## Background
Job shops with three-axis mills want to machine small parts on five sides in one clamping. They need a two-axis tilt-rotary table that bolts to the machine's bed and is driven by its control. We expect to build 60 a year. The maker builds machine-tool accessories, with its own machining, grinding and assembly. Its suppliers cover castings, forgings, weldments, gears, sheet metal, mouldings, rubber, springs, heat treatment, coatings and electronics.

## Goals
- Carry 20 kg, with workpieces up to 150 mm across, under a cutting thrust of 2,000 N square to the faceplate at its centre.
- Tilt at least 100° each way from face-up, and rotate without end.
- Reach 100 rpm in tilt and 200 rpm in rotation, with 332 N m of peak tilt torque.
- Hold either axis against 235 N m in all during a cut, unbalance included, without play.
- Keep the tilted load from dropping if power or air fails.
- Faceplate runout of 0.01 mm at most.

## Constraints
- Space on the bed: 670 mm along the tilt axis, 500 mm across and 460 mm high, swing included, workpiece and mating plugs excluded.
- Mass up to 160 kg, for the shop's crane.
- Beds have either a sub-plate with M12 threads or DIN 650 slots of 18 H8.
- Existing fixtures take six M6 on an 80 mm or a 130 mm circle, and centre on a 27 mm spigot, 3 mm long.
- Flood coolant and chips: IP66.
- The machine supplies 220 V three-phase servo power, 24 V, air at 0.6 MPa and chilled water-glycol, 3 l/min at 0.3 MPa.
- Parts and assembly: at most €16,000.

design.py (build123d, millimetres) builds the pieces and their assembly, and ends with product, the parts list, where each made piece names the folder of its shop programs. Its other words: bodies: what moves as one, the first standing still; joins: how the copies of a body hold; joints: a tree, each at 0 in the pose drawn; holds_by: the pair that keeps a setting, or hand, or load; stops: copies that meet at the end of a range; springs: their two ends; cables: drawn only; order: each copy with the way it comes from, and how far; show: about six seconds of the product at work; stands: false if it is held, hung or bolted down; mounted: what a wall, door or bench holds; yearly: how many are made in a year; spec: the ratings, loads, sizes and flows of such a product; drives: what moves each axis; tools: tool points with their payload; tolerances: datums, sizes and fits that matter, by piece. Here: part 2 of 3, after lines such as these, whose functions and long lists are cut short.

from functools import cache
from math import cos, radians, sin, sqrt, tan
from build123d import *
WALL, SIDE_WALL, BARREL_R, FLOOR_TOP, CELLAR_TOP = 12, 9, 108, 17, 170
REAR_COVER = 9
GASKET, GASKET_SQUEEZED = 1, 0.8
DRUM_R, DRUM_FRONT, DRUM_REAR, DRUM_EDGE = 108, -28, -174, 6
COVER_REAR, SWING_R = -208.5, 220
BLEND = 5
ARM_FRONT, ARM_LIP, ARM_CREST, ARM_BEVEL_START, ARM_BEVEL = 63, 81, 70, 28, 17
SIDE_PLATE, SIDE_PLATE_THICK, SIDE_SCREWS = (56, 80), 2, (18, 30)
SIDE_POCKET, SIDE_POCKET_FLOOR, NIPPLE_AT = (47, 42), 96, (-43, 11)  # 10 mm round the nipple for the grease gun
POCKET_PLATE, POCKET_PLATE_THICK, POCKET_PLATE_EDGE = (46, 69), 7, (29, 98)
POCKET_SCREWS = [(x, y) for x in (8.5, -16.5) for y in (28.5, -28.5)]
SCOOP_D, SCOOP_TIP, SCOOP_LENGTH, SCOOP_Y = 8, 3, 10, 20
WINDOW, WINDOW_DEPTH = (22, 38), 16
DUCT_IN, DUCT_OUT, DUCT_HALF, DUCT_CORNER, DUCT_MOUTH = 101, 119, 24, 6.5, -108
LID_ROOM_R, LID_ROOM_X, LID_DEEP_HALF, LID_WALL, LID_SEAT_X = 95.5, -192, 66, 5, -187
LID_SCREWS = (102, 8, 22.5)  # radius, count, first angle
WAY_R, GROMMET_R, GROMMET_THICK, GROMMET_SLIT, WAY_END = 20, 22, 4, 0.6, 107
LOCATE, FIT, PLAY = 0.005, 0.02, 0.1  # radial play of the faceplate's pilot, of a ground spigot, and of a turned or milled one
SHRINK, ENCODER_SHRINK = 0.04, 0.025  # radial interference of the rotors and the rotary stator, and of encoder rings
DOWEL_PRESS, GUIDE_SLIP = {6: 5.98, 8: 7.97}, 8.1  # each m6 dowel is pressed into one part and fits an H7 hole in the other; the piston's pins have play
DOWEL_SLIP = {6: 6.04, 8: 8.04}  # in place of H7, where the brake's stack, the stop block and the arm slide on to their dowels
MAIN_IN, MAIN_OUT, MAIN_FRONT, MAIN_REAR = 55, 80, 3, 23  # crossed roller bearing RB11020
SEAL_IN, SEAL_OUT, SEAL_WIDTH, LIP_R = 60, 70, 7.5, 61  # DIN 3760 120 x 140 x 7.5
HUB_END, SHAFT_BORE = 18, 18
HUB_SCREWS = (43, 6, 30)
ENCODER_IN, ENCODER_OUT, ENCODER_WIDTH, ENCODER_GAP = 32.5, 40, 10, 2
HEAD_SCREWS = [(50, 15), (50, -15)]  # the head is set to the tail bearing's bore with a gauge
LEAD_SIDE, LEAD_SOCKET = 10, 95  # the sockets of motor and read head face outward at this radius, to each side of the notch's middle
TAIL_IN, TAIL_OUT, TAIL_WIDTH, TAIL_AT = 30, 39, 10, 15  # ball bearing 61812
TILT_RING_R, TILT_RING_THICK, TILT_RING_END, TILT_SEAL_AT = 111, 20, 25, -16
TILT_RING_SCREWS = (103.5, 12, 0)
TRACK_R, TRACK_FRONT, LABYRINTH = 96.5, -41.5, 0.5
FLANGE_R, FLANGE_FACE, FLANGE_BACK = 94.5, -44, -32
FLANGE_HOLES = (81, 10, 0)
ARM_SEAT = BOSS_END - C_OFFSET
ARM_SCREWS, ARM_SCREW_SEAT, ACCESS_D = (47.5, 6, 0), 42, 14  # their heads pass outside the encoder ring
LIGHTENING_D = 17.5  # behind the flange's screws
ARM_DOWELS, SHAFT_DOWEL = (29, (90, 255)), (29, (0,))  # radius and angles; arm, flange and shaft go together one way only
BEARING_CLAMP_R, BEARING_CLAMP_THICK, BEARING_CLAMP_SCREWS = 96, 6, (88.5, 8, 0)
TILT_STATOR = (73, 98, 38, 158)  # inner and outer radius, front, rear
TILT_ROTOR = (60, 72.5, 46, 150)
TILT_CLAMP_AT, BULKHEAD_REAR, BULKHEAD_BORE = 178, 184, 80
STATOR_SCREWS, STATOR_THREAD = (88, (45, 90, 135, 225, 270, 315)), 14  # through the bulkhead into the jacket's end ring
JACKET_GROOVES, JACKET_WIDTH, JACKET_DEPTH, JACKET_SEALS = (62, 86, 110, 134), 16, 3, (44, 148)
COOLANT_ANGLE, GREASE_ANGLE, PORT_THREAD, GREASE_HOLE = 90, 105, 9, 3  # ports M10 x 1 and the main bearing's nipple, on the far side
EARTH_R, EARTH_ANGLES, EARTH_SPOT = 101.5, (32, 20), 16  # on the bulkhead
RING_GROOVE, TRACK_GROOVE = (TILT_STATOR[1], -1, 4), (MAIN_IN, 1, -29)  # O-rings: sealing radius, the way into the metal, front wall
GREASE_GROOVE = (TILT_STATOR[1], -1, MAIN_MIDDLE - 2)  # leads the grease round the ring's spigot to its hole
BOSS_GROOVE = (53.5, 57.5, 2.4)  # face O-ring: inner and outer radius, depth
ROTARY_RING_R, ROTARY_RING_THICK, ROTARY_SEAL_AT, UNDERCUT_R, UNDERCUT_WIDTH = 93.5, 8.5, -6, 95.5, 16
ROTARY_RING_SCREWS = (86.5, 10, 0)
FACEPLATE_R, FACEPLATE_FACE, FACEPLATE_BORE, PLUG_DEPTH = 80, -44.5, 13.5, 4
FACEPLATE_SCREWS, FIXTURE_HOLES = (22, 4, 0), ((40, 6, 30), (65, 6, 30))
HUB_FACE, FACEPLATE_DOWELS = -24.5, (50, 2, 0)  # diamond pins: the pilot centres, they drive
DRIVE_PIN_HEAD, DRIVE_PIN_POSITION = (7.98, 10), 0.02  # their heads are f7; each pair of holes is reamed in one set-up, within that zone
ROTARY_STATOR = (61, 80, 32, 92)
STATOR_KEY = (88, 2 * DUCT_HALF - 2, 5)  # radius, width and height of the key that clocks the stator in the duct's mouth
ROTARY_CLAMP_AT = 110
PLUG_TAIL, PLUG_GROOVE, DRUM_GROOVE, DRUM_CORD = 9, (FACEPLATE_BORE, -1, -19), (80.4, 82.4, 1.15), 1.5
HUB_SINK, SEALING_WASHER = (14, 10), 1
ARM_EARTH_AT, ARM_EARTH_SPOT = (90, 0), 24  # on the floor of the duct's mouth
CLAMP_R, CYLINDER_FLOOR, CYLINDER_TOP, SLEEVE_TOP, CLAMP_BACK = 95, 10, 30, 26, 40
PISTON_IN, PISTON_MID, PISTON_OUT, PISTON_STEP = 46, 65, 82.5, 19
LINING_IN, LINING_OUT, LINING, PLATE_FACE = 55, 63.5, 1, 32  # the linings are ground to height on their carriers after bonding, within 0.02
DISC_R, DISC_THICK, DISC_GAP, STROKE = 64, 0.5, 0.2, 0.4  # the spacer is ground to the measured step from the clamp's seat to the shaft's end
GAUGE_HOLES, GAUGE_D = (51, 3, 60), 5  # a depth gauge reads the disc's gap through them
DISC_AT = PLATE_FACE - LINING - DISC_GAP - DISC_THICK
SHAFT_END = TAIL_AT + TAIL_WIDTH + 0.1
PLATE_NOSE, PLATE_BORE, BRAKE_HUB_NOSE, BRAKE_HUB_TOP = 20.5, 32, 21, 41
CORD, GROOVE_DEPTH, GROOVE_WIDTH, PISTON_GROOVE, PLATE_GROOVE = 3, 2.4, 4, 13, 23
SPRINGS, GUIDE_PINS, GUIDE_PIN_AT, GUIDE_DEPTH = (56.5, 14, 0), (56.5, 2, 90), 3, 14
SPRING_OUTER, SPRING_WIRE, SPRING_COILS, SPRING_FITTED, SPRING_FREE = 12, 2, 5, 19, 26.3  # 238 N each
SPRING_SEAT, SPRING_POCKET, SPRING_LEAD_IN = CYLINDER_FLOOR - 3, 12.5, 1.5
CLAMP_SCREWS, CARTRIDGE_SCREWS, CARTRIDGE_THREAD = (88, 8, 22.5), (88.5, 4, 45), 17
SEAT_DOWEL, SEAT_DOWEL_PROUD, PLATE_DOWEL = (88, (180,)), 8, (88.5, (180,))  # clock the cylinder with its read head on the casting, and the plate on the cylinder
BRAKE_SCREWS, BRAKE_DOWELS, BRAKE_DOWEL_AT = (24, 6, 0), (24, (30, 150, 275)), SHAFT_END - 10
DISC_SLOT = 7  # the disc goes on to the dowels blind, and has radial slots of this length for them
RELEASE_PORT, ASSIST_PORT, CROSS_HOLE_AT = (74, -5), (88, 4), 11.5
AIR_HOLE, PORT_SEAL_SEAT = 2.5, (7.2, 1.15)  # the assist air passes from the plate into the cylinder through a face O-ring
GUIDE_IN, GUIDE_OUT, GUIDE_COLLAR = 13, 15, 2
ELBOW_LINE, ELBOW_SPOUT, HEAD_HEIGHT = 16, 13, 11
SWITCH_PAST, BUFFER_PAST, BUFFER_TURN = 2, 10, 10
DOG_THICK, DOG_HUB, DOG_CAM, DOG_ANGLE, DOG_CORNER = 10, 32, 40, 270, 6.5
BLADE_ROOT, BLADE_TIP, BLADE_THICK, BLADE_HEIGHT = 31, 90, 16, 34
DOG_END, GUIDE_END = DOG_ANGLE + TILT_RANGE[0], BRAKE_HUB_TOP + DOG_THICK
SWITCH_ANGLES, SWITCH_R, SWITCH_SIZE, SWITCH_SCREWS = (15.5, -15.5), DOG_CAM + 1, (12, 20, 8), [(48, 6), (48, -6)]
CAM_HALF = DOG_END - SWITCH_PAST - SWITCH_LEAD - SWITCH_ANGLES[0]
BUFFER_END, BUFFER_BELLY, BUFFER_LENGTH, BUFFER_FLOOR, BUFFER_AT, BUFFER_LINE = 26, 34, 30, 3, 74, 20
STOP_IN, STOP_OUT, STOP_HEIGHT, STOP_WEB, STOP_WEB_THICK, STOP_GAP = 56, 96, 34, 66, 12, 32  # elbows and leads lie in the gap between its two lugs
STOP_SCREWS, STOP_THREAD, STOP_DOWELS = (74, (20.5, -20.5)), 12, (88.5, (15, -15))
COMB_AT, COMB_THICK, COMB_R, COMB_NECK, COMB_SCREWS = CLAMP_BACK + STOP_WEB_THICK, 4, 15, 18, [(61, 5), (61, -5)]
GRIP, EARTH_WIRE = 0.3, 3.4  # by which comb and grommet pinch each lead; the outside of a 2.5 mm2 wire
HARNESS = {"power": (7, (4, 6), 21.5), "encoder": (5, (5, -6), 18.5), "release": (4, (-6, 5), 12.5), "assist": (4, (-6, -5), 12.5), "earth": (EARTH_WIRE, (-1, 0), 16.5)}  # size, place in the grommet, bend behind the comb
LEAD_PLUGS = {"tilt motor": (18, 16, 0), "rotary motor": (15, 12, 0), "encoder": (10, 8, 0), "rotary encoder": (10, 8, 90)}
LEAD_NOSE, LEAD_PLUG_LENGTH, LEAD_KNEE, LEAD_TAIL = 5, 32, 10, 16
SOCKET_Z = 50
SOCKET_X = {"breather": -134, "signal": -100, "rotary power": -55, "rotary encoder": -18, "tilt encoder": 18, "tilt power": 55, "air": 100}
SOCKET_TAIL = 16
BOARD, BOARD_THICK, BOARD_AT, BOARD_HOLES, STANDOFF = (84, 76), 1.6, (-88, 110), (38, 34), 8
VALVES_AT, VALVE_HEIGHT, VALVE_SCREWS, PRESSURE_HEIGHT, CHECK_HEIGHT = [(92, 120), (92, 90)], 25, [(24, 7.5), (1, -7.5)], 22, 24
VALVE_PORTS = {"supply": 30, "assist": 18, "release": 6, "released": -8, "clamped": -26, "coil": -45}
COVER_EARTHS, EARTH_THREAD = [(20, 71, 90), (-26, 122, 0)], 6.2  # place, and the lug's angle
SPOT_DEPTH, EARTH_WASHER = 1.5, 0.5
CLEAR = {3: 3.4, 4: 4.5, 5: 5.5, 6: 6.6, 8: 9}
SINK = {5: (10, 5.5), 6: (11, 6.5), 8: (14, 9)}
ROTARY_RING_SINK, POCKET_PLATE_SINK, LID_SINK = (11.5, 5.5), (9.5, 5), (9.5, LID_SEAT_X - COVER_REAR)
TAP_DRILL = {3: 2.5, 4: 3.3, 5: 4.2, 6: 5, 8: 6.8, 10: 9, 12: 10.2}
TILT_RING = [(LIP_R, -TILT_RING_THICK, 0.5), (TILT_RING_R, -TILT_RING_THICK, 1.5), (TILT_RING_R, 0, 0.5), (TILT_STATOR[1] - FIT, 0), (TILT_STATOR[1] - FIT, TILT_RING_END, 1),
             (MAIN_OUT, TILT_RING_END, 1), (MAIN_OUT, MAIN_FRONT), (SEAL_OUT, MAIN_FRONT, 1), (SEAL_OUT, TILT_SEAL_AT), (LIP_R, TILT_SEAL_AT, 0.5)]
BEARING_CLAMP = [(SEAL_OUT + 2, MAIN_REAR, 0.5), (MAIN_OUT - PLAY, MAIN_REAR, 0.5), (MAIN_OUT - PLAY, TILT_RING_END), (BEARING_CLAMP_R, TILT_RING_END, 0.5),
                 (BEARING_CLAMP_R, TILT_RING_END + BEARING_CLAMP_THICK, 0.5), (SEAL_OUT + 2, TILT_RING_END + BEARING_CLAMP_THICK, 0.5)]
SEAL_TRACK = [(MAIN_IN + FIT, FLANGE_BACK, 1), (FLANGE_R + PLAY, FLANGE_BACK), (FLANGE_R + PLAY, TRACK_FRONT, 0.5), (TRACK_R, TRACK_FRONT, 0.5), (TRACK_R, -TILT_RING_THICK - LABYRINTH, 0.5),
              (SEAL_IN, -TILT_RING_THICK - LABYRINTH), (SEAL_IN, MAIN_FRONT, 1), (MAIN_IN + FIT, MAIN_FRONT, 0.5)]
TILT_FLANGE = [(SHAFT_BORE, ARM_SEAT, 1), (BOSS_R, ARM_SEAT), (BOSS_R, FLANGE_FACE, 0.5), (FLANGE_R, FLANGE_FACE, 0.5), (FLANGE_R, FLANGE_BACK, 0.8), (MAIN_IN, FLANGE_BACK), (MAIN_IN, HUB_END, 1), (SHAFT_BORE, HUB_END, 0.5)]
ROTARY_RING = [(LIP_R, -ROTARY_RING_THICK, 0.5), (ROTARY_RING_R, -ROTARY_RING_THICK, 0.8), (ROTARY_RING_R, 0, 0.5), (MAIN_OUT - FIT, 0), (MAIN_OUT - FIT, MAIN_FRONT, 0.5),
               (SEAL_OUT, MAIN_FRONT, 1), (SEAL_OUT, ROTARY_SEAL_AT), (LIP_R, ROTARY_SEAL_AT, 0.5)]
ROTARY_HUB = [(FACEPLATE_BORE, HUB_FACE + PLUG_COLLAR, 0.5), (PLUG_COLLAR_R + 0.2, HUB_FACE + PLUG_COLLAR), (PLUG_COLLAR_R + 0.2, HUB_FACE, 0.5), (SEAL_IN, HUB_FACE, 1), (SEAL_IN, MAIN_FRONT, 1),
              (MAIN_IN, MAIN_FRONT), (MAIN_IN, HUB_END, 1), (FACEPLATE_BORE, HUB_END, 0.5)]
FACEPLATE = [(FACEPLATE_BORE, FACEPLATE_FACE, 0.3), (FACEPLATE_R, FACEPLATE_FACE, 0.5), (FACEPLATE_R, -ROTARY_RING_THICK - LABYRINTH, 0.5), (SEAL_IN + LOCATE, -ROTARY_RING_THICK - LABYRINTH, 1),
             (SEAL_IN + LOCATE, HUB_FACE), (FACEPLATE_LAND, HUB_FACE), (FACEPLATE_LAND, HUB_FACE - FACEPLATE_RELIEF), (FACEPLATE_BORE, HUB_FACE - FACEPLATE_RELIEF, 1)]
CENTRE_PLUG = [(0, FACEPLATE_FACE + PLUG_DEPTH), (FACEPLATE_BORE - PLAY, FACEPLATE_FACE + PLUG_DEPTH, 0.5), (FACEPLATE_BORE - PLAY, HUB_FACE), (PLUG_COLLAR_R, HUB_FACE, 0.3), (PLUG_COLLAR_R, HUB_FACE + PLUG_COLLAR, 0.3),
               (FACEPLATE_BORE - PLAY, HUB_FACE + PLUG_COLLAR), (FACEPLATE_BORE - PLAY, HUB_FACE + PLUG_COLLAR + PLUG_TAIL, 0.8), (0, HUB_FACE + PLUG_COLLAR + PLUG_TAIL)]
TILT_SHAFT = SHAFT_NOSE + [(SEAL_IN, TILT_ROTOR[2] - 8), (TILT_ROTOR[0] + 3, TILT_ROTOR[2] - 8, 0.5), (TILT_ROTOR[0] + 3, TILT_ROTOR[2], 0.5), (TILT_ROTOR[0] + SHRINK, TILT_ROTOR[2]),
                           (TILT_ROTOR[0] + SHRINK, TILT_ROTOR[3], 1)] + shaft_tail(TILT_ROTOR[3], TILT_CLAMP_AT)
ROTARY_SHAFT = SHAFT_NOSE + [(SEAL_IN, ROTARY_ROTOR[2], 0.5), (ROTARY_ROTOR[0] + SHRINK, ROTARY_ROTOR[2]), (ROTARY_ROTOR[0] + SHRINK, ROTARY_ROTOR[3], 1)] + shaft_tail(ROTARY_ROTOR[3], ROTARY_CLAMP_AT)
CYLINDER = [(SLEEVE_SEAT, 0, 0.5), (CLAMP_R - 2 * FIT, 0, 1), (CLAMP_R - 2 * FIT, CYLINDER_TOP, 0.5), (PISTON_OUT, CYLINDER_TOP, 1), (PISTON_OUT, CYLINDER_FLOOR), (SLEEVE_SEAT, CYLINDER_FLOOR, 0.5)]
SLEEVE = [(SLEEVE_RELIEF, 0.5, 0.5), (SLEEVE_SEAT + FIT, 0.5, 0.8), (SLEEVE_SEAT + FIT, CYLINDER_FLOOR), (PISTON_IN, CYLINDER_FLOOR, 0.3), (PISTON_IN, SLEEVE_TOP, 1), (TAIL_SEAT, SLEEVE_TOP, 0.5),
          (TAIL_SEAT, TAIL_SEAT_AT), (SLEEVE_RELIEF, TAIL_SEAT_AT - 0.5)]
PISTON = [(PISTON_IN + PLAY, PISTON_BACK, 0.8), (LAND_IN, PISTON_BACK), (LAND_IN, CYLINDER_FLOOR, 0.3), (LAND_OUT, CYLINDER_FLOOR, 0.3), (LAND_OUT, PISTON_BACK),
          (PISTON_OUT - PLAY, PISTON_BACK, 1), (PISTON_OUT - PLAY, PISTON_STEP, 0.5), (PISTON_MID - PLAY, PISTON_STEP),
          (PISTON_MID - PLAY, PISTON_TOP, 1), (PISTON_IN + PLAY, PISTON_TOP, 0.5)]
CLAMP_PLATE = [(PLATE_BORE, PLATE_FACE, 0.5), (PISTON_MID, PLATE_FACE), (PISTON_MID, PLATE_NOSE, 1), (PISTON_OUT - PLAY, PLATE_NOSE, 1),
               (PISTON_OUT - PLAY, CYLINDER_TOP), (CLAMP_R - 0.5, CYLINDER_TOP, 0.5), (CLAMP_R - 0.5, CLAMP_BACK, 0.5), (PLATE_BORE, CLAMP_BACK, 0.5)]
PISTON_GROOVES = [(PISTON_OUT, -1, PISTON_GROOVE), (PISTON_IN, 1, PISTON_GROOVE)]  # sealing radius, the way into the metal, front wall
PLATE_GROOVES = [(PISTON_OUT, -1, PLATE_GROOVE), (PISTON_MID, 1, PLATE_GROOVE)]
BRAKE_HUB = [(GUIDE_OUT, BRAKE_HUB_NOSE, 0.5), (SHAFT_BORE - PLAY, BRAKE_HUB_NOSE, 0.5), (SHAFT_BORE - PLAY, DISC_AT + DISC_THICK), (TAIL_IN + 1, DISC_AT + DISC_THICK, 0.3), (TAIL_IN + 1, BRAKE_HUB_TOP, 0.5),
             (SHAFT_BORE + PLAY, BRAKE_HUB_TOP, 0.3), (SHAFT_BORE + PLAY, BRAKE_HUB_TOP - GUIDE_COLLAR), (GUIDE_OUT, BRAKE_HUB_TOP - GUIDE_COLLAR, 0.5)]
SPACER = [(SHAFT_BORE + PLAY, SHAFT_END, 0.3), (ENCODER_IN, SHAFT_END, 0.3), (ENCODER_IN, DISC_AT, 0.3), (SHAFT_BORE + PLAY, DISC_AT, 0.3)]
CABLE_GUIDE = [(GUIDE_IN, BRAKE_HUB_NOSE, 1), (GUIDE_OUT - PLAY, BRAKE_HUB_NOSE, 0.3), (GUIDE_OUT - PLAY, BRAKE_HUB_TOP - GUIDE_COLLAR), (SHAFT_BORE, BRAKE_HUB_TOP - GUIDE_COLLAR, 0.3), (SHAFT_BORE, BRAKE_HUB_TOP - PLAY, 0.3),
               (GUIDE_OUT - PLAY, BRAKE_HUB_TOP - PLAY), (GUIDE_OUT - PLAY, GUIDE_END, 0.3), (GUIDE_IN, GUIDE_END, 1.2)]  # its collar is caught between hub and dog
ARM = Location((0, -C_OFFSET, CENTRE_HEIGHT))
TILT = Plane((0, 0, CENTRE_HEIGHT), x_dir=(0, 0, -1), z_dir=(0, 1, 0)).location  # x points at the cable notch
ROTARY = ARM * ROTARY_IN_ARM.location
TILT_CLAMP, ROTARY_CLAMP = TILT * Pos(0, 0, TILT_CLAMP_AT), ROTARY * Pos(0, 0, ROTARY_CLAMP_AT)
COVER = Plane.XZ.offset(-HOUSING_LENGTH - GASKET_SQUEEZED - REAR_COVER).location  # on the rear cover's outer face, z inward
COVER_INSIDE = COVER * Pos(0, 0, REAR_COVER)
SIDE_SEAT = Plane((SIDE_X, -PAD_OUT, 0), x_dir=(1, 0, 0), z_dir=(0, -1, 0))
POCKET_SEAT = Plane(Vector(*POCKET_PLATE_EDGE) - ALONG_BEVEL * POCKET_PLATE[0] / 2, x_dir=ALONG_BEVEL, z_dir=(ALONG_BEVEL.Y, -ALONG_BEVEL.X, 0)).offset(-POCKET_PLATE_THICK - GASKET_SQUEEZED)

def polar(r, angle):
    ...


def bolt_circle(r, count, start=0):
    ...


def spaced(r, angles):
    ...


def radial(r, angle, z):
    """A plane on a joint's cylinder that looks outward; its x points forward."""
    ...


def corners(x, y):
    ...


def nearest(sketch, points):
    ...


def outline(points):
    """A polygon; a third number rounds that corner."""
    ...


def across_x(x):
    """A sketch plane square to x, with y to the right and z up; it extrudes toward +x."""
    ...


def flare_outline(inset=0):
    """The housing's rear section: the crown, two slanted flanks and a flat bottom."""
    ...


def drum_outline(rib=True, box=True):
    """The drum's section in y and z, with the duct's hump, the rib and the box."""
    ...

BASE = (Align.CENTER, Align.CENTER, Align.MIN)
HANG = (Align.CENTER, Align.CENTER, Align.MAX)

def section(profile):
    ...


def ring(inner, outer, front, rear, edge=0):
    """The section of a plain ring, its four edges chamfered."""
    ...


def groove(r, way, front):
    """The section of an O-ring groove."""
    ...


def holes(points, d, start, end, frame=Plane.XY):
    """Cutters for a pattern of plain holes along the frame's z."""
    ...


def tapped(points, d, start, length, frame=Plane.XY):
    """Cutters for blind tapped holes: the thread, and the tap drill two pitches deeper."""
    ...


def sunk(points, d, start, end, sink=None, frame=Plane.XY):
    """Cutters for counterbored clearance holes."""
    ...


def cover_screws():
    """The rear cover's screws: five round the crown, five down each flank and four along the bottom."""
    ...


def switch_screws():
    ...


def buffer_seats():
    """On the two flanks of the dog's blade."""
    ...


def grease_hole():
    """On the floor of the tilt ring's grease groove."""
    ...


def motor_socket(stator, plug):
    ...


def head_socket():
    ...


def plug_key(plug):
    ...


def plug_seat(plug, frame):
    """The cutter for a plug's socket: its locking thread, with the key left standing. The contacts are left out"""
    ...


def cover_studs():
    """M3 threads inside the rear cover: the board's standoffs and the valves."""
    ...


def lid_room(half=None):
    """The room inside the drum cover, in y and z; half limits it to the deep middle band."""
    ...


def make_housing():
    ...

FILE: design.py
def make_drum_cover():
    joint = DRUM_REAR - GASKET_SQUEEZED
    with BuildPart() as cover:
        extrude(across_x(joint) * drum_outline(), joint - COVER_REAR, dir=(-1, 0, 0))
        Cylinder(SWING_R, 3 * DRUM_R, rotation=(90, 0, 0), mode=Mode.INTERSECT)
        extrude(across_x(joint) * lid_room(), joint - LID_ROOM_X, dir=(-1, 0, 0), mode=Mode.SUBTRACT)
        extrude(across_x(joint) * lid_room(LID_DEEP_HALF), joint - COVER_REAR - LID_WALL, dir=(-1, 0, 0), mode=Mode.SUBTRACT)
        add(sunk(bolt_circle(*LID_SCREWS), 5, COVER_REAR, joint, LID_SINK, Plane.YZ), mode=Mode.SUBTRACT)
    return cover.part


def make_rear_cover():
    with BuildPart() as cover:
        extrude(flare_outline(), REAR_COVER, dir=(0, 0, 1))
        add(holes(cover_screws(), CLEAR[6], 0, REAR_COVER), mode=Mode.SUBTRACT)
        add(holes([(x, SOCKET_Z) for x in SOCKET_X.values()], 20, 0, REAR_COVER), mode=Mode.SUBTRACT)  # M20 x 1.5
        add(tapped(sum(cover_studs().values(), []), 3, REAR_COVER, -6), mode=Mode.SUBTRACT)
        add(tapped([p[:2] for p in COVER_EARTHS], 4, REAR_COVER, -EARTH_THREAD), mode=Mode.SUBTRACT)
    return cover.part


def make_side_plate():
    with BuildPart() as plate:
        with BuildSketch():
            RectangleRounded(*SIDE_PLATE, BLEND)
            with Locations(corners(*SIDE_SCREWS)):
                Circle(CLEAR[8] / 2, mode=Mode.SUBTRACT)
        extrude(amount=SIDE_PLATE_THICK)
    return plate.part


def scoop_path(side):
    """The centre line of a scoop in the pocket plate, which runs parallel to the rotary axis."""
    start = Vector(SCOOP_TIP, side * SCOOP_Y, POCKET_PLATE_THICK + SCOOP_D / 2)
    return start, start + Vector(-1, 0, -tan(radians(ARM_BEVEL))) * SCOOP_LENGTH


def make_pocket_plate():
    with BuildPart() as plate:
        with BuildSketch():
            RectangleRounded(*POCKET_PLATE, BLEND)
        extrude(amount=POCKET_PLATE_THICK)
        add(sunk(POCKET_SCREWS, 5, POCKET_PLATE_THICK, 0, POCKET_PLATE_SINK), mode=Mode.SUBTRACT)
        for side in (1, -1):
            start, end = scoop_path(side)
            along = Plane(end, z_dir=start - end)
            add([Solid.make_cylinder(SCOOP_D / 2, (start - end).length + 2, along), Solid.make_sphere(SCOOP_D / 2, along, angle2=0)], mode=Mode.SUBTRACT)
    return plate.part


# Gaskets are drawn as cut
def make_rear_gasket():
    with BuildPart() as gasket:
        with BuildSketch():
            add(flare_outline())
            add(flare_outline(WALL), mode=Mode.SUBTRACT)
            with Locations(cover_screws()):
                Circle(CLEAR[6] / 2, mode=Mode.SUBTRACT)
        extrude(amount=GASKET, dir=(0, 0, 1))
    return gasket.part


def make_drum_gasket():
    with BuildPart() as gasket:
        with BuildSketch():
            add(drum_outline())
            add(lid_room(), mode=Mode.SUBTRACT)
            with Locations(bolt_circle(*LID_SCREWS)):
                Circle(CLEAR[5] / 2, mode=Mode.SUBTRACT)
        extrude(amount=GASKET)
    return gasket.part


def make_side_gasket():
    with BuildPart() as gasket:
        with BuildSketch():
            RectangleRounded(*SIDE_PLATE, BLEND)
            RectangleRounded(*SIDE_POCKET, DUCT_CORNER, mode=Mode.SUBTRACT)
            with Locations(corners(*SIDE_SCREWS)):
                Circle(CLEAR[8] / 2, mode=Mode.SUBTRACT)
        extrude(amount=GASKET)
    return gasket.part


def make_pocket_gasket():
    with BuildPart() as gasket:
        with BuildSketch():
            RectangleRounded(*POCKET_PLATE, BLEND)
            RectangleRounded(*WINDOW, DUCT_CORNER, mode=Mode.SUBTRACT)
            with Locations(POCKET_SCREWS):
                Circle(CLEAR[5] / 2, mode=Mode.SUBTRACT)
        extrude(amount=GASKET)
    return gasket.part


# ---------------------------------------------------------------- tilt joint
def make_tilt_ring():
    with BuildPart() as part:
        revolve(section(TILT_RING), Axis.Z)
        for cut in (RING_GROOVE, GREASE_GROOVE):
            revolve(groove(*cut), Axis.Z, mode=Mode.SUBTRACT)
        add(holes([(0, 0)], GREASE_HOLE, 1, MAIN_OUT - TILT_STATOR[1], grease_hole()), mode=Mode.SUBTRACT)
        add(sunk(bolt_circle(*TILT_RING_SCREWS), 5, -TILT_RING_THICK, 0), mode=Mode.SUBTRACT)
        add(tapped(bolt_circle(*BEARING_CLAMP_SCREWS), 5, TILT_RING_END, -12), mode=Mode.SUBTRACT)
    return part.part


def make_bearing_clamp():
    with BuildPart() as part:
        revolve(section(BEARING_CLAMP), Axis.Z)
        add(holes(bolt_circle(*BEARING_CLAMP_SCREWS), CLEAR[5], TILT_RING_END, TILT_RING_END + BEARING_CLAMP_THICK), mode=Mode.SUBTRACT)
    return part.part


def make_seal_track():
    with BuildPart() as part:
        revolve(section(SEAL_TRACK), Axis.Z)
        revolve(groove(*TRACK_GROOVE), Axis.Z, mode=Mode.SUBTRACT)
        add(sunk(bolt_circle(*FLANGE_HOLES), 6, -TILT_RING_THICK - LABYRINTH, FLANGE_BACK), mode=Mode.SUBTRACT)
    return part.part


def make_tilt_flange():
    with BuildPart() as part:
        revolve(section(TILT_FLANGE), Axis.Z)
        revolve(ring(*BOSS_GROOVE[:2], ARM_SEAT, ARM_SEAT + BOSS_GROOVE[2]), Axis.Z, mode=Mode.SUBTRACT)
        add(holes(bolt_circle(*FLANGE_HOLES), 6, FLANGE_FACE, FLANGE_BACK), mode=Mode.SUBTRACT)
        add(sunk(bolt_circle(*HUB_SCREWS), 8, ARM_SEAT, HUB_END), mode=Mode.SUBTRACT)
        add(holes(bolt_circle(*ARM_SCREWS), CLEAR[8], ARM_SEAT, HUB_END), mode=Mode.SUBTRACT)
        add(holes(spaced(*ARM_DOWELS), DOWEL_PRESS[8], ARM_SEAT, ARM_SEAT + 10), mode=Mode.SUBTRACT)
        add(holes(spaced(*SHAFT_DOWEL), 6, HUB_END, HUB_END - 8), mode=Mode.SUBTRACT)
    return part.part


def brake_holes(clamp):
    """Cutters for a shaft's rear end: the threads and dowel holes that hold its brake disc."""
    end = clamp + SHAFT_END
    return tapped(bolt_circle(*BRAKE_SCREWS), 6, end, -16) + holes(spaced(*BRAKE_DOWELS), DOWEL_PRESS[6], end, clamp + BRAKE_DOWEL_AT)


def make_tilt_shaft():
    with BuildPart() as part:
        revolve(section(TILT_SHAFT), Axis.Z)
        add(holes(bolt_circle(*ARM_SCREWS), ACCESS_D, TILT_ROTOR[3], ARM_SCREW_SEAT) + holes(bolt_circle(*HUB_SCREWS), LIGHTENING_D, TILT_ROTOR[3], ARM_SCREW_SEAT), mode=Mode.SUBTRACT)
        add(holes(bolt_circle(*ARM_SCREWS), CLEAR[8], HUB_END, ARM_SCREW_SEAT), mode=Mode.SUBTRACT)
        add(holes(bolt_circle(*HUB_SCREWS), 8, HUB_END, ARM_SCREW_SEAT), mode=Mode.SUBTRACT)
        add(holes(spaced(*SHAFT_DOWEL), DOWEL_PRESS[6], HUB_END, HUB_END + 10), mode=Mode.SUBTRACT)
        add(brake_holes(TILT_CLAMP_AT), mode=Mode.SUBTRACT)
    return part.part


def blade_outline():
    with BuildSketch() as sketch:
        with Locations(polar((BLADE_ROOT + BLADE_TIP) / 2, DOG_ANGLE)):
            RectangleRounded(BLADE_TIP - BLADE_ROOT, BLADE_THICK, 2, rotation=DOG_ANGLE)
    return sketch.sketch


def dog_outline():
    """Hub, blade, and the cam that the limit switches sense; the cam's ends run radially into the hub."""
    ends = [Vector(*polar(DOG_CAM, DOG_ANGLE + side * CAM_HALF)) for side in (1, -1)]
    with BuildSketch() as sketch:
        with BuildLine():
            ThreePointArc(ends[0], polar(DOG_CAM, DOG_ANGLE), ends[1])
            Polyline(ends[1], (0, 0), ends[0])
        make_face()
        Circle(DOG_HUB)
        add(blade_outline())
        roots = [end * (DOG_HUB / DOG_CAM) for end in ends] + [Vector(sqrt(DOG_CAM**2 - BLADE_THICK**2 / 4), side * BLADE_THICK / 2).rotate(Axis.Z, DOG_ANGLE) for side in (1, -1)]
        fillet(nearest(sketch, [tuple(root) for root in roots]), DOG_CORNER)
    return sketch.sketch


def make_dog():
    with BuildPart() as dog:
        extrude(dog_outline(), DOG_THICK, dir=(0, 0, 1))
        extrude(blade_outline(), BLADE_HEIGHT, dir=(0, 0, 1))
        add(holes([(0, 0)], 2 * GUIDE_OUT + 1, 0, DOG_THICK) + holes(spaced(*BRAKE_DOWELS), DOWEL_SLIP[6], 0, DOG_THICK), mode=Mode.SUBTRACT)
        add(sunk(bolt_circle(*BRAKE_SCREWS), 6, DOG_THICK, 0), mode=Mode.SUBTRACT)
        add(holes([(0, 0)], 6, 0, -BLADE_THICK, buffer_seats()[0]), mode=Mode.SUBTRACT)
    return dog.part


def stop_outline():
    """Two lugs on a web. Each lug's face touches its buffer's end, and stands square to it at half stroke."""
    meets = DOG_END - BUFFER_PAST
    touch, along = Vector(BUFFER_AT, -BLADE_THICK / 2 - BUFFER_LENGTH).rotate(Axis.Z, meets), Vector(*polar(1, meets - BUFFER_TURN / 2))
    inner, outer = touch + along * ((STOP_IN - touch.X) / along.X), touch + along * BUFFER_LENGTH
    with BuildSketch() as sketch:
        Circle(STOP_OUT)
        add(outline([(inner.X, -inner.Y), (outer.X, -outer.Y), (2 * STOP_OUT, 0), (outer.X, outer.Y), (inner.X, inner.Y)]), mode=Mode.INTERSECT)
        with Locations((STOP_WEB, 0)):
            RectangleRounded(STOP_OUT, STOP_GAP, DOG_CORNER, align=(Align.MIN, Align.CENTER), mode=Mode.SUBTRACT)
    return sketch.sketch


def make_stop_block():
    with BuildPart() as block:
        extrude(stop_outline(), STOP_HEIGHT, dir=(0, 0, 1))
        with Locations((STOP_WEB, 0, STOP_WEB_THICK)):
            Box(STOP_OUT, STOP_GAP, STOP_HEIGHT, align=BASE, mode=Mode.SUBTRACT)
        add(sunk(spaced(*STOP_SCREWS), 8, STOP_HEIGHT, 0) + holes(spaced(*STOP_DOWELS), DOWEL_SLIP[8], 0, STOP_HEIGHT), mode=Mode.SUBTRACT)
        add(tapped(COMB_SCREWS, 3, STOP_WEB_THICK, -8), mode=Mode.SUBTRACT)
    return block.part


def make_cable_guide():
    with BuildPart() as part:
        revolve(section(CABLE_GUIDE), Axis.Z)
    return part.part


def make_grommet():
    """Holds the harness in the arm. Each lead goes in sideways through a slit, so its plugs stay on; the spare hole lets the purge air through."""
    with BuildPart() as grommet:
        with BuildSketch():
            Circle(GROMMET_R + 0.25)
            for d, place, _ in HARNESS.values():
                with Locations(Location(place, Vector(1, 0).get_signed_angle(Vector(place), Vector(0, 0, 1)))):
                    Circle((d - GRIP) / 2, mode=Mode.SUBTRACT)
                    Rectangle(2 * GROMMET_R, GROMMET_SLIT, align=(Align.MIN, Align.CENTER), mode=Mode.SUBTRACT)
            with Locations((14, 0)):
                Circle(2.5, mode=Mode.SUBTRACT)
        extrude(amount=GROMMET_THICK)
    return grommet.part


def make_cable_comb():
    """Holds the harness on the axis, so that it twists only where it is straight; each lead is pushed in through a narrower slit."""
    with BuildPart() as comb:
        with BuildSketch() as sketch:
            Circle(COMB_R)
            RectangleRounded(STOP_WEB, COMB_NECK, 2, align=(Align.MIN, Align.CENTER))
            fillet(nearest(sketch, [(sqrt(COMB_R**2 - COMB_NECK**2 / 4), side * COMB_NECK / 2) for side in (1, -1)]), BLEND)
            for d, (x, y), _ in HARNESS.values():
                with Locations(Location((-x, y), 90 * y / abs(y) if y else 180)):
                    Circle((d - GRIP) / 2, mode=Mode.SUBTRACT)
                    Rectangle(2 * COMB_R, 0.7 * d, align=(Align.MIN, Align.CENTER), mode=Mode.SUBTRACT)
            with Locations(COMB_SCREWS):
                Circle(CLEAR[3] / 2, mode=Mode.SUBTRACT)
        extrude(amount=COMB_THICK)
    return comb.part


def make_junction_board():
    with BuildPart() as board:
        with BuildSketch():
            Rectangle(*BOARD)
            with Locations(corners(*BOARD_HOLES)):
                Circle(1.6, mode=Mode.SUBTRACT)
        extrude(amount=BOARD_THICK)
    return board.part


# ---------------------------------------------------------------- rotary joint
def make_rotary_ring():
    with BuildPart() as part:
        revolve(section(ROTARY_RING), Axis.Z)
        revolve(ring(*DRUM_GROOVE[:2], -DRUM_GROOVE[2], 0), Axis.Z, mode=Mode.SUBTRACT)
        add(sunk(bolt_circle(*ROTARY_RING_SCREWS), 6, -ROTARY_RING_THICK, 0, ROTARY_RING_SINK), mode=Mode.SUBTRACT)
    return part.part

def make_rotary_hub():
    with BuildPart() as part:
        revolve(section(ROTARY_HUB), Axis.Z)
        add(sunk(bolt_circle(*HUB_SCREWS), 8, HUB_FACE, HUB_END, HUB_SINK), mode=Mode.SUBTRACT)
        add(tapped(bolt_circle(*FACEPLATE_SCREWS), 5, HUB_FACE, 13), mode=Mode.SUBTRACT)
        add(holes(bolt_circle(*FACEPLATE_DOWELS), DOWEL_PRESS[8], HUB_FACE, HUB_FACE + 10), mode=Mode.SUBTRACT)
    return part.part


def make_rotary_shaft():
    with BuildPart() as part:
        revolve(section(ROTARY_SHAFT), Axis.Z)
        add(tapped(bolt_circle(*HUB_SCREWS), 8, HUB_END, 19), mode=Mode.SUBTRACT)
        add(brake_holes(ROTARY_CLAMP_AT), mode=Mode.SUBTRACT)
    return part.part


def make_faceplate():
    with BuildPart() as part:
        revolve(section(FACEPLATE), Axis.Z)
        add(sunk(bolt_circle(*FACEPLATE_SCREWS), 5, FACEPLATE_FACE, HUB_FACE), mode=Mode.SUBTRACT)
        for circle in FIXTURE_HOLES:
            add(tapped(bolt_circle(*circle), 6, FACEPLATE_FACE, 12), mode=Mode.SUBTRACT)
        add(holes(bolt_circle(*FACEPLATE_DOWELS), 8, HUB_FACE, HUB_FACE - 12), mode=Mode.SUBTRACT)
    return part.part


def make_centre_plug():
    with BuildPart() as part:
        revolve(section(CENTRE_PLUG), Axis.Z)
        revolve(groove(*PLUG_GROOVE), Axis.Z, mode=Mode.SUBTRACT)
    return part.part


# ---------------------------------------------------------------- clamp
def cross_hole():
    """On the cylinder's outside, looking out along the hole that takes the air from the assist port behind the piston."""
    return radial(CLAMP_R - 2 * FIT, ASSIST_PORT[1], CROSS_HOLE_AT)


def make_clamp_cylinder():
    assist = [polar(*ASSIST_PORT)]
    with BuildPart() as part:
        revolve(section(CYLINDER), Axis.Z)
        add(holes(bolt_circle(*CLAMP_SCREWS), CLEAR[6], 0, CYLINDER_TOP), mode=Mode.SUBTRACT)
        add(tapped(bolt_circle(*CARTRIDGE_SCREWS), 5, CYLINDER_TOP, -CARTRIDGE_THREAD), mode=Mode.SUBTRACT)
        add(holes(spaced(*SEAT_DOWEL), 8, 0, SEAT_DOWEL_PROUD + 1) + holes(spaced(*PLATE_DOWEL), 6, CYLINDER_TOP, CYLINDER_TOP - 8), mode=Mode.SUBTRACT)
        add(holes(bolt_circle(*GUIDE_PINS), DOWEL_PRESS[8], CYLINDER_FLOOR, GUIDE_PIN_AT), mode=Mode.SUBTRACT)
        add(holes(bolt_circle(*SPRINGS), SPRING_POCKET, CYLINDER_FLOOR, SPRING_SEAT), mode=Mode.SUBTRACT)
        add(tapped(HEAD_SCREWS, 3, 0, 6), mode=Mode.SUBTRACT)
        add(holes(assist, PORT_SEAL_SEAT[0], CYLINDER_TOP, CYLINDER_TOP - PORT_SEAL_SEAT[1]) + holes(assist, AIR_HOLE, CYLINDER_TOP, CYLINDER_FLOOR - 1), mode=Mode.SUBTRACT)
        add(holes([(0, 0)], 3, 0, -5, cross_hole()) + holes([(0, 0)], TAP_DRILL[3], 0, PISTON_OUT - CLAMP_R - 1, cross_hole()), mode=Mode.SUBTRACT)
    return part.part


def make_clamp_sleeve():
    with BuildPart() as part:
        revolve(section(SLEEVE), Axis.Z)
    return part.part


def make_clamp_piston():
    with BuildPart() as part:
        revolve(section(PISTON), Axis.Z)
        for seal in PISTON_GROOVES:
            revolve(groove(*seal), Axis.Z, mode=Mode.SUBTRACT)
        add(holes(bolt_circle(*SPRINGS), SPRING_POCKET, CYLINDER_FLOOR, SPRING_SEAT + SPRING_FITTED), mode=Mode.SUBTRACT)
        with Locations([(*p, CYLINDER_FLOOR) for p in bolt_circle(*SPRINGS)]):
            Cone(SPRING_POCKET / 2 + SPRING_LEAD_IN, SPRING_POCKET / 2, SPRING_LEAD_IN, align=BASE, mode=Mode.SUBTRACT)
        add(holes(bolt_circle(*GUIDE_PINS), GUIDE_SLIP, CYLINDER_FLOOR, CYLINDER_FLOOR + GUIDE_DEPTH), mode=Mode.SUBTRACT)
    return part.part


def make_clamp_plate():
    with BuildPart() as part:
        revolve(section(CLAMP_PLATE), Axis.Z)
        for seal in PLATE_GROOVES:
            revolve(groove(*seal), Axis.Z, mode=Mode.SUBTRACT)
        add(sunk(bolt_circle(*CLAMP_SCREWS), 6, CLAMP_BACK, CYLINDER_TOP) + sunk(bolt_circle(*CARTRIDGE_SCREWS), 5, CLAMP_BACK, CYLINDER_TOP), mode=Mode.SUBTRACT)
        for port, end in ((RELEASE_PORT, PLATE_NOSE), (ASSIST_PORT, CYLINDER_TOP)):
            add(holes([polar(*port)], 5, CLAMP_BACK, CLAMP_BACK - 7) + holes([polar(*port)], TAP_DRILL[5], CLAMP_BACK, end), mode=Mode.SUBTRACT)
        add(holes(spaced(*PLATE_DOWEL), DOWEL_PRESS[6], CLAMP_BACK, CYLINDER_TOP) + holes(spaced(*STOP_DOWELS), DOWEL_PRESS[8], CLAMP_BACK, CYLINDER_TOP), mode=Mode.SUBTRACT)
        add(tapped(spaced(*STOP_SCREWS), 8, CLAMP_BACK, -STOP_THREAD), mode=Mode.SUBTRACT)
        add(holes(switch_screws(), 3, CLAMP_BACK, PLATE_FACE) + holes(bolt_circle(*GAUGE_HOLES), GAUGE_D, CLAMP_BACK, PLATE_FACE), mode=Mode.SUBTRACT)
    return part.part


def disc_blank():
    with BuildPart() as disc:
        with BuildSketch():
            Circle(DISC_R)
            Circle(SHAFT_BORE + 2 * PLAY, mode=Mode.SUBTRACT)
            with Locations(bolt_circle(*BRAKE_SCREWS)):
                Circle(CLEAR[6] / 2, mode=Mode.SUBTRACT)
        extrude(amount=DISC_THICK)
    return disc.part


def make_brake_disc():
    r, angles = BRAKE_DOWELS
    with BuildPart() as disc:
        add(disc_blank())
        with BuildSketch():
            with Locations([Location(polar(r, angle), angle) for angle in angles]):
                SlotOverall(DISC_SLOT, DOWEL_SLIP[6])
        extrude(amount=DISC_THICK, mode=Mode.SUBTRACT)
    return disc.part


def make_brake_hub():
    with BuildPart() as part:
        revolve(section(BRAKE_HUB), Axis.Z)
        add(holes(bolt_circle(*BRAKE_SCREWS), CLEAR[6], DISC_AT, BRAKE_HUB_TOP) + holes(spaced(*BRAKE_DOWELS), DOWEL_SLIP[6], DISC_AT, BRAKE_HUB_TOP), mode=Mode.SUBTRACT)
    return part.part


def make_spacer():
    with BuildPart() as part:
        revolve(section(SPACER), Axis.Z)
        add(holes(bolt_circle(*BRAKE_SCREWS), CLEAR[6], SHAFT_END, DISC_AT) + holes(spaced(*BRAKE_DOWELS), DOWEL_SLIP[6], SHAFT_END, DISC_AT), mode=Mode.SUBTRACT)
    return part.part


def make_clamp_spring():
    with BuildPart() as part:
        revolve(ring(SPRING_OUTER / 2 - SPRING_WIRE, SPRING_OUTER / 2, 0, SPRING_FITTED), Axis.Z)
    return part.part


# ---------------------------------------------------------------- bought parts
def make_cap_screw(d, length):
    head, key = {3: (5.5, 2.5), 4: (7, 3), 5: (8.5, 4), 6: (10, 5), 8: (13, 6)}[d]
    with BuildPart() as screw:
        revolve(section([(0, -length), (d / 2, -length, min(0.12 * d, 0.6)), (d / 2, 0), (head / 2, 0), (head / 2, d, d / 10), (0, d)]), Axis.Z)
        with BuildSketch(Plane.XY.offset(d)):
            RegularPolygon(key / 2, 6, major_radius=False)
        extrude(amount=-0.55 * d, mode=Mode.SUBTRACT)
    return screw.part


def make_button_screw(d, length):
    head, height, crown, key = {6: (10.5, 3.3, 4.8, 4), 8: (14, 4.4, 6, 5)}[d]
    with BuildPart() as screw:
        with BuildSketch(Plane.XZ):
            with BuildLine():
                Polyline((crown / 2, height), (0, height), (0, -length), (d / 2 - 0.6, -length), (d / 2, 0.6 - length), (d / 2, 0), (head / 2, 0), (head / 2, 0.15 * height))
                RadiusArc((head / 2, 0.15 * height), (crown / 2, height), -0.6 * head)
            make_face()
        revolve(axis=Axis.Z)
        with BuildSketch(Plane.XY.offset(height)):
            RegularPolygon(key / 2, 6, major_radius=False)
        extrude(amount=-0.6 * height, mode=Mode.SUBTRACT)
    return screw.part


def make_port_plug():
    with BuildPart() as screw:
        revolve(section([(0, -4), (1.5, -4, 0.36), (1.5, 0), (0, 0)]), Axis.Z)
        with BuildSketch():
            RegularPolygon(0.75, 6, major_radius=False)
        extrude(amount=-1.5, mode=Mode.SUBTRACT)
    return screw.part


def make_dowel(d, length):
    with BuildPart() as pin:
        revolve(section([(0, 0), (d / 2, 0, d / 10), (d / 2, length, d / 10), (0, length)]), Axis.Z)
    return pin.part


def make_diamond_pin(length, head_d, head_length):
    """Its head is relieved along x, and bears on two lands."""
    with BuildPart() as pin:
        add(make_dowel(8, length))
        with BuildSketch():
            Circle(5)
            Polygon((3.4, 0), (0, 6), (-3.4, 0), (0, -6), align=None, mode=Mode.SUBTRACT)
        extrude(amount=head_length, mode=Mode.SUBTRACT)
        revolve(ring(head_d / 2, 5, 0, head_length), Axis.Z, mode=Mode.SUBTRACT)
    return pin.part


def make_bearing_ring(seat, race, width, edge):
    """One ring of a bearing, from its seat to the running gap; rollers and cage are left out"""
    way = 1 if race > seat else -1
    gap = race - 0.05 * way
    with BuildPart() as part:
        revolve(section([(seat, 0, edge), (gap, 0), (gap, 0.3 * width), (gap + 0.2 * width, width / 2), (gap, 0.7 * width), (gap, width), (seat, width, edge)]), Axis.Z)
    return part.part


def make_lip_seal():
    """It is fitted with its open side outward, against the coolant."""
    lip = SEAL_IN - 0.2
    with BuildPart() as seal:
        revolve(section([(SEAL_IN + 1, 0), (SEAL_OUT, 0, 0.6), (SEAL_OUT, SEAL_WIDTH), (SEAL_OUT - 2, SEAL_WIDTH), (SEAL_OUT - 2, 2), (SEAL_IN + 3, 2), (SEAL_IN + 3, 6.5), (SEAL_IN + 1, 6.5), (lip, 5), (SEAL_IN + 1, 2.5)]), Axis.Z)
    return seal.part


def make_o_ring(bore, cord=CORD):
    with BuildPart() as seal:
        Torus((bore + cord) / 2, cord / 2)
    return seal.part


def make_flat_ring(inner, outer, thickness):
    with BuildPart() as part:
        revolve(ring(inner, outer, 0, thickness), Axis.Z)
    return part.part


def stator_body(inner, outer, front, rear, plug):
    """A potted stator: the lamination stack, the end windings and the lug with its socket."""
    d, socket = LEAD_PLUGS[plug][0], motor_socket((inner, outer, front, rear), plug)
    with BuildPart() as stator:
        revolve(section([(inner + 2, front, 1), (outer, front, 1), (outer, rear, 1), (inner + 2, rear, 1), (inner + 2, rear - 7), (inner, rear - 7), (inner, front + 7), (inner + 2, front + 7)]), Axis.Z)
        with Locations((LEAD_SOCKET, -LEAD_SIDE, rear)):
            Box(LEAD_SOCKET - inner - 6, d + 1.5, d + 1.5, align=(Align.MAX, Align.CENTER, Align.MIN))
        add(plug_seat(plug, socket), mode=Mode.SUBTRACT)
    return stator.part


def make_tilt_stator():
    """Its jacket's grooves are joined at alternate sides, so that the coolant runs round each in turn."""
    inner, outer, front, rear = TILT_STATOR
    with BuildPart() as stator:
        add(stator_body(inner, outer - FIT, front, rear, "tilt motor"))
        for z in JACKET_GROOVES:
            revolve(ring(outer - JACKET_DEPTH, outer, z - JACKET_WIDTH / 2, z + JACKET_WIDTH / 2), Axis.Z, mode=Mode.SUBTRACT)
        for k, (z0, z1) in enumerate(zip(JACKET_GROOVES, JACKET_GROOVES[1:]), 1):
            with Locations(radial(outer, COOLANT_ANGLE + 180 * k, (z0 + z1) / 2)):
                Box(z1 - z0, 2 * JACKET_WIDTH, 2 * JACKET_DEPTH + 2, mode=Mode.SUBTRACT)
        for z in JACKET_SEALS:
            revolve(groove(outer, -1, z), Axis.Z, mode=Mode.SUBTRACT)
        add(holes(spaced(*STATOR_SCREWS), 6, rear, rear - STATOR_THREAD) + holes(spaced(*SEAT_DOWEL), 8, rear, rear - 8), mode=Mode.SUBTRACT)
    return stator.part


def make_rotary_stator():
    inner, outer, front, rear = ROTARY_STATOR
    with BuildPart() as stator:
        add(stator_body(inner, outer + SHRINK, front, rear, "rotary motor"))
        with Locations((STATOR_KEY[0], 0, rear)):
            Box(STATOR_KEY[0] - inner - 6, *STATOR_KEY[1:], align=(Align.MAX, Align.CENTER, Align.MIN))
    return stator.part


def make_rotor(inner, outer, front, rear, poles):
    """A steel sleeve with its magnets."""
    with BuildPart() as rotor:
        revolve(ring(inner, outer, front, rear, 0.6), Axis.Z)
        with Locations((0, 0, front)):
            with PolarLocations(outer, poles):
                Box(7, 2, rear - front, align=BASE, mode=Mode.SUBTRACT)
    return rotor.part


def make_encoder_ring():
    with BuildPart() as part:
        revolve(ring(ENCODER_IN, ENCODER_OUT, -ENCODER_GAP - ENCODER_WIDTH, -ENCODER_GAP, 0.6), Axis.Z)
    return part.part


def make_read_head():
    """Its stem brings the socket out to the clamp's rim."""
    with BuildPart() as head:
        with BuildSketch():
            with Locations((47, 0)):
                RectangleRounded(18, 40, 2)
            with Locations((LEAD_SOCKET, LEAD_SIDE)):
                Rectangle(LEAD_SOCKET - 55, HEAD_HEIGHT, align=(Align.MAX, Align.CENTER))
            Circle(ENCODER_OUT + 0.4, mode=Mode.SUBTRACT)
        extrude(amount=-HEAD_HEIGHT)
        add(holes(HEAD_SCREWS, CLEAR[3], 0, -HEAD_HEIGHT) + [plug_seat("encoder", head_socket())], mode=Mode.SUBTRACT)
    return head.part


def make_elbow():
    with BuildPart() as elbow:
        Cylinder(2.5, 4, align=HANG)
        with BuildSketch():
            RegularPolygon(4, 6, major_radius=False)
        extrude(amount=ELBOW_LINE - 5)
        with Locations((0, 0, ELBOW_LINE)):
            Cylinder(5, 10)
            Cylinder(4.5, ELBOW_SPOUT, rotation=(0, 90, 0), align=BASE)
        add(holes([(0, 0)], 2.5, -4, ELBOW_LINE) + holes([(0, ELBOW_LINE)], 4, 0, ELBOW_SPOUT, Plane.YZ), mode=Mode.SUBTRACT)
    return elbow.part


def make_coolant_fitting():
    with BuildPart() as fitting:
        revolve(section([(3, -7), (5, -7, 0.5), (5, 0), (6.5, 0), (6.5, 20, 1), (4, 20), (4, 4), (3, 4)]), Axis.Z)
        with BuildSketch():
            RegularPolygon(7, 6, major_radius=False)
            Circle(5, mode=Mode.SUBTRACT)
        extrude(amount=8)
    return fitting.part


def make_buffer():
    """A hollow barrel that a screw holds by its floor."""
    with BuildPart() as buffer:
        with BuildSketch(Plane.XZ):
            with BuildLine():
                ThreePointArc((BUFFER_END / 2, 0), (BUFFER_BELLY / 2, BUFFER_LENGTH / 2), (BUFFER_END / 2, BUFFER_LENGTH))
                Polyline((BUFFER_END / 2, BUFFER_LENGTH), (7, BUFFER_LENGTH), (7, BUFFER_FLOOR), (CLEAR[6] / 2, BUFFER_FLOOR), (CLEAR[6] / 2, 0), (BUFFER_END / 2, 0))
            make_face()
        revolve(axis=Axis.Z)
    return buffer.part


def make_limit_switch():
    with BuildPart() as switch:
        with Locations((SWITCH_R, 0)):
            Box(*SWITCH_SIZE, align=(Align.MIN, Align.CENTER, Align.MIN))
        add(holes(SWITCH_SCREWS, CLEAR[3], 0, SWITCH_SIZE[2]), mode=Mode.SUBTRACT)
    return switch.part


def make_socket(pins, key, plug):
    """An M23 panel socket with its key and pins, screwed into the cover from outside; a lead's plug goes into its tail."""
    with BuildPart() as socket:
        revolve(section([(0, -10), (9.5, -10), (9.5, -24), (11.5, -24, 0.5), (11.5, 0), (10, 0), (10, REAR_COVER), (9.2, REAR_COVER), (9.2, SOCKET_TAIL, 0.3), (0, SOCKET_TAIL)]), Axis.Z)
        with BuildSketch():
            RegularPolygon(12.5, 6, major_radius=False)
        extrude(amount=-4)
        with Locations((0, 0, -10)):
            with PolarLocations(9, 1, 90 + key):
                Box(2, 2, 12, align=HANG)
        add(holes(bolt_circle(5.5, pins), 2 if pins < 9 else 1, -10, -19))
        if plug:
            add(plug_seat(plug, Plane.XY.offset(SOCKET_TAIL)), mode=Mode.SUBTRACT)
    return socket.part


def make_lead_plug(plug, angled=False):
    """A moulded plug with its locking screw and keyway; an angled one has its lead along x."""
    d, size, _ = LEAD_PLUGS[plug]
    end = LEAD_KNEE + 0.4 * d if angled else LEAD_PLUG_LENGTH
    with BuildPart() as part:
        revolve(section([(0, -LEAD_NOSE), (size / 2, -LEAD_NOSE, 0.4), (size / 2, 0), (d / 2, 0), (d / 2, end, 0.15 * d), (0, end)]), Axis.Z)
        if angled:
            add(holes([(0, LEAD_KNEE)], 0.7 * d, 0, LEAD_TAIL, Plane.YZ))
        add(holes(plug_key(plug), 1.8, -LEAD_NOSE, -1), mode=Mode.SUBTRACT)
    return part.part


def make_breather():
    with BuildPart() as breather:
        revolve(section([(0, -12), (10, -12, 1.5), (10, REAR_COVER), (6, REAR_COVER), (6, -6), (0, -6)]), Axis.Z)
        with BuildSketch():
            RegularPolygon(12, 6, major_radius=False)
            Circle(6, mode=Mode.SUBTRACT)
        extrude(amount=-4)
    return breather.part


def make_air_inlet():
    """A bulkhead union, a Y piece and a purge throttle drawn as one"""
    with BuildPart() as inlet:
        revolve(section([(3, -16), (7, -16, 1), (7, -4), (10, -4), (10, REAR_COVER), (9, REAR_COVER), (9, SOCKET_TAIL, 0.5), (0, SOCKET_TAIL), (0, 4), (6.5, 4), (6.5, 0), (3, 0)]), Axis.Z)
        with BuildSketch():
            RegularPolygon(12, 6, major_radius=False)
            Circle(3, mode=Mode.SUBTRACT)
        extrude(amount=-4)
        add(holes([(4.5, 0), (-4.5, 0)], 4, 2, SOCKET_TAIL), mode=Mode.SUBTRACT)
    return inlet.part


def make_valve():
    ports, screwed = ([(VALVE_PORTS[name], 0) for name in kind] for kind in (("release", "assist"), ("supply", "released", "clamped")))
    with BuildPart() as valve:
        Box(72, 22, VALVE_HEIGHT, align=BASE)
        with Locations((VALVE_PORTS["coil"], 0, 2)):
            Box(18, 16, VALVE_HEIGHT + 3, align=BASE)
        add(holes(ports, 8, VALVE_HEIGHT, VALVE_HEIGHT + 5))
        add(holes(ports, 4, VALVE_HEIGHT - 6, VALVE_HEIGHT + 5) + holes(screwed, 5, VALVE_HEIGHT - 7, VALVE_HEIGHT) + holes(VALVE_SCREWS, CLEAR[3], 0, VALVE_HEIGHT), mode=Mode.SUBTRACT)
    return valve.part


def make_pressure_switch():
    with BuildPart() as switch:
        revolve(section([(0, -4), (2.5, -4, 0.4), (2.5, 0), (5.5, 0), (5.5, PRESSURE_HEIGHT, 1), (0, PRESSURE_HEIGHT)]), Axis.Z)
        with BuildSketch():
            RegularPolygon(6, 6, major_radius=False)
        extrude(amount=5)
    return switch.part


def make_check_valve():
    """It traps a clamp's air if the supply fails; the tube is pushed into its end. Its poppet is left out"""
    with BuildPart() as check:
        revolve(section([(0, -4), (2.5, -4, 0.4), (2.5, 0), (4.5, 0), (4.5, CHECK_HEIGHT, 0.5), (0, CHECK_HEIGHT)]), Axis.Z)
        with BuildSketch():
            RegularPolygon(5, 6, major_radius=False)
        extrude(amount=5)
        add(holes([(0, 0)], 4, CHECK_HEIGHT - 6, CHECK_HEIGHT), mode=Mode.SUBTRACT)
    return check.part


def make_standoff():
    with BuildPart() as standoff:
        with BuildSketch():
            RegularPolygon(2.75, 6, major_radius=False)
            Circle(1.5, mode=Mode.SUBTRACT)
        extrude(amount=STANDOFF)
        with Locations((0, 0, 1)):
            Cylinder(1.5, 6, align=HANG)
    return standoff.part


def make_nipple():
    with BuildPart() as nipple:
        revolve(section([(1, -5), (3, -5, 0.5), (3, 3), (2.2, 5), (2.2, 6), (3.25, 7.5), (3.25, 8.5), (2, 10), (1, 10)]), Axis.Z)
        with BuildSketch():
            RegularPolygon(3.5, 6, major_radius=False)
            Circle(1, mode=Mode.SUBTRACT)
        extrude(amount=3)
    return nipple.part


def make_earth_lug():
    with BuildPart() as lug:
        with BuildSketch():
            Circle(4)
            Rectangle(4, 16, align=(Align.CENTER, Align.MAX))
            Circle(2.15, mode=Mode.SUBTRACT)
        extrude(amount=1)
        with Locations((0, -12.5, 0)):
            Box(4, 7, 4, align=BASE)
    return lug.part


# ---------------------------------------------------------------- assembly
FLIP = Rot(180, 0, 0)
CLAMPS = (TILT_CLAMP, ROTARY_CLAMP)
SQUEEZE = (GASKET_SQUEEZED - GASKET) / 2
DOG = TILT_CLAMP * Pos(0, 0, BRAKE_HUB_TOP)
EARTH_POINTS = [*[TILT * Pos(*polar(EARTH_R, angle), BULKHEAD_REAR - SPOT_DEPTH) * Rot(0, 0, angle + 90) for angle in EARTH_ANGLES],
                ROTARY * Pos(*ARM_EARTH_AT, DRUM_FRONT - DUCT_MOUTH - SPOT_DEPTH) * Rot(0, 0, 90), *[COVER_INSIDE * Pos(x, z) * Rot(0, 0, angle) for x, z, angle in COVER_EARTHS]]  # housing twice, arm, cover twice
MOTOR_SOCKETS = TILT * motor_socket(TILT_STATOR, "tilt motor").location, ROTARY * motor_socket(ROTARY_STATOR, "rotary motor").location
HEAD_SOCKETS = [clamp * head_socket().location for clamp in CLAMPS]


def at(frame, points, z, turn=Location()):
    return [frame * Pos(*p, z) * turn for p in points]


def on_clamps(points, z, turn=Location()):
    return [place for clamp in CLAMPS for place in at(clamp, points, z, turn)]


if __name__ == "__main__":
    middle = [(0, 0)]
    m3x6, m3x10, m3x14, m3x16, m3x30 = (make_cap_screw(3, length) for length in (6, 10, 14, 16, 30))
    m5x12, m5x16, m5x20, m5x25 = (make_cap_screw(5, length) for length in (12, 16, 20, 25))
    m6x10, m6x16, m6x25, m6x30, m6x45 = (make_cap_screw(6, length) for length in (10, 16, 25, 30, 45))
    m4x6, earth_lug, lining, washer = make_cap_screw(4, 6), make_earth_lug(), make_flat_ring(LINING_IN, LINING_OUT, LINING), make_flat_ring(4.35, 6.5, SEALING_WASHER)
    m8x35, m8x50, m8x65, m8x100 = (make_cap_screw(8, length) for length in (35, 50, 65, 100))
    dowel_6x16, dowel_6x26, dowel_6x35, dowel, diamond_pin = make_dowel(6, 16), make_dowel(6, 26), make_dowel(6, 35), make_dowel(8, 20), make_diamond_pin(20, *DRIVE_PIN_HEAD)
    button_m6, button_m8, port_plug = make_button_screw(6, 20), make_button_screw(8, 12), make_port_plug()
    main_inner, main_outer = (make_bearing_ring(r, 65.5, MAIN_REAR - MAIN_FRONT, 1) for r in (MAIN_IN, MAIN_OUT))
    tail_inner, tail_outer = (make_bearing_ring(r, 33.5, TAIL_WIDTH, 0.5) for r in (TAIL_IN, TAIL_OUT))
    cylinder, sleeve, piston, clamp_plate, disc, brake_hub = make_clamp_cylinder(), make_clamp_sleeve(), make_clamp_piston(), make_clamp_plate(), make_brake_disc(), make_brake_hub()
    spacer, spring, lip_seal, encoder_ring, read_head = make_spacer(), make_clamp_spring(), make_lip_seal(), make_encoder_ring(), make_read_head()
    outer_seal, middle_seal, inner_seal, elbow = make_o_ring(160), make_o_ring(129), make_o_ring(91), make_elbow()
    buffer, limit_switch, valve, pressure_switch, check_valve, standoff = make_buffer(), make_limit_switch(), make_valve(), make_pressure_switch(), make_check_valve(), make_standoff()
    bore_seal, port_seal, nipple, fitting, earth_washer = make_o_ring(191), make_o_ring(4, 1.5), make_nipple(), make_coolant_fitting(), make_flat_ring(2.15, 4, EARTH_WASHER)
    tilt_motor_plug, encoder_plug = make_lead_plug("tilt motor"), make_lead_plug("encoder")
    side, pocket = ARM * SIDE_SEAT.location, ARM * POCKET_SEAT.location
    sockets = {name: COVER * Pos(x, SOCKET_Z) for name, x in SOCKET_X.items()}
    tails = {name: place * Pos(0, 0, SOCKET_TAIL) for name, place in sockets.items()}
    studs = cover_studs()

    assembly = Compound(children=[
        Location() * make_housing(),  # Housing-1
        COVER_INSIDE * Pos(0, 0, SQUEEZE) * make_rear_gasket(),  # Rear gasket-1
        COVER * make_rear_cover(),  # Rear cover-1
        *[place * button_m6 for place in at(COVER, cover_screws(), 0, FLIP)],  # Rear cover screw
        TILT * make_tilt_ring(),  # Tilt ring-1
        *[place * m5x25 for place in at(TILT, bolt_circle(*TILT_RING_SCREWS), SINK[5][1] - TILT_RING_THICK, FLIP)],  # Tilt ring screw
        TILT * Pos(0, 0, RING_GROOVE[2] + GROOVE_WIDTH / 2) * bore_seal,  # Ring seal-1
        TILT * make_bearing_clamp(),  # Bearing clamp-1
        *[place * m5x16 for place in at(TILT, bolt_circle(*BEARING_CLAMP_SCREWS), TILT_RING_END + BEARING_CLAMP_THICK)],  # Bearing clamp screw
        TILT * make_seal_track(),  # Seal track-1
        *[place * m6x16 for place in at(TILT, bolt_circle(*FLANGE_HOLES), -TILT_RING_THICK - LABYRINTH - SINK[6][1])],  # Track screw
        TILT * Pos(0, 0, TRACK_GROOVE[2] + GROOVE_WIDTH / 2) * make_o_ring(109),  # Track seal-1
        TILT * make_tilt_flange(),  # Tilt flange-1
        TILT * Pos(0, 0, ARM_SEAT + BOSS_GROOVE[2] / 2) * make_o_ring(108),  # Boss seal-1
        *[place * m8x65 for place in at(TILT, bolt_circle(*HUB_SCREWS), ARM_SEAT + SINK[8][1], FLIP)],  # Flange screw
        TILT * make_tilt_shaft(),  # Tilt shaft-1
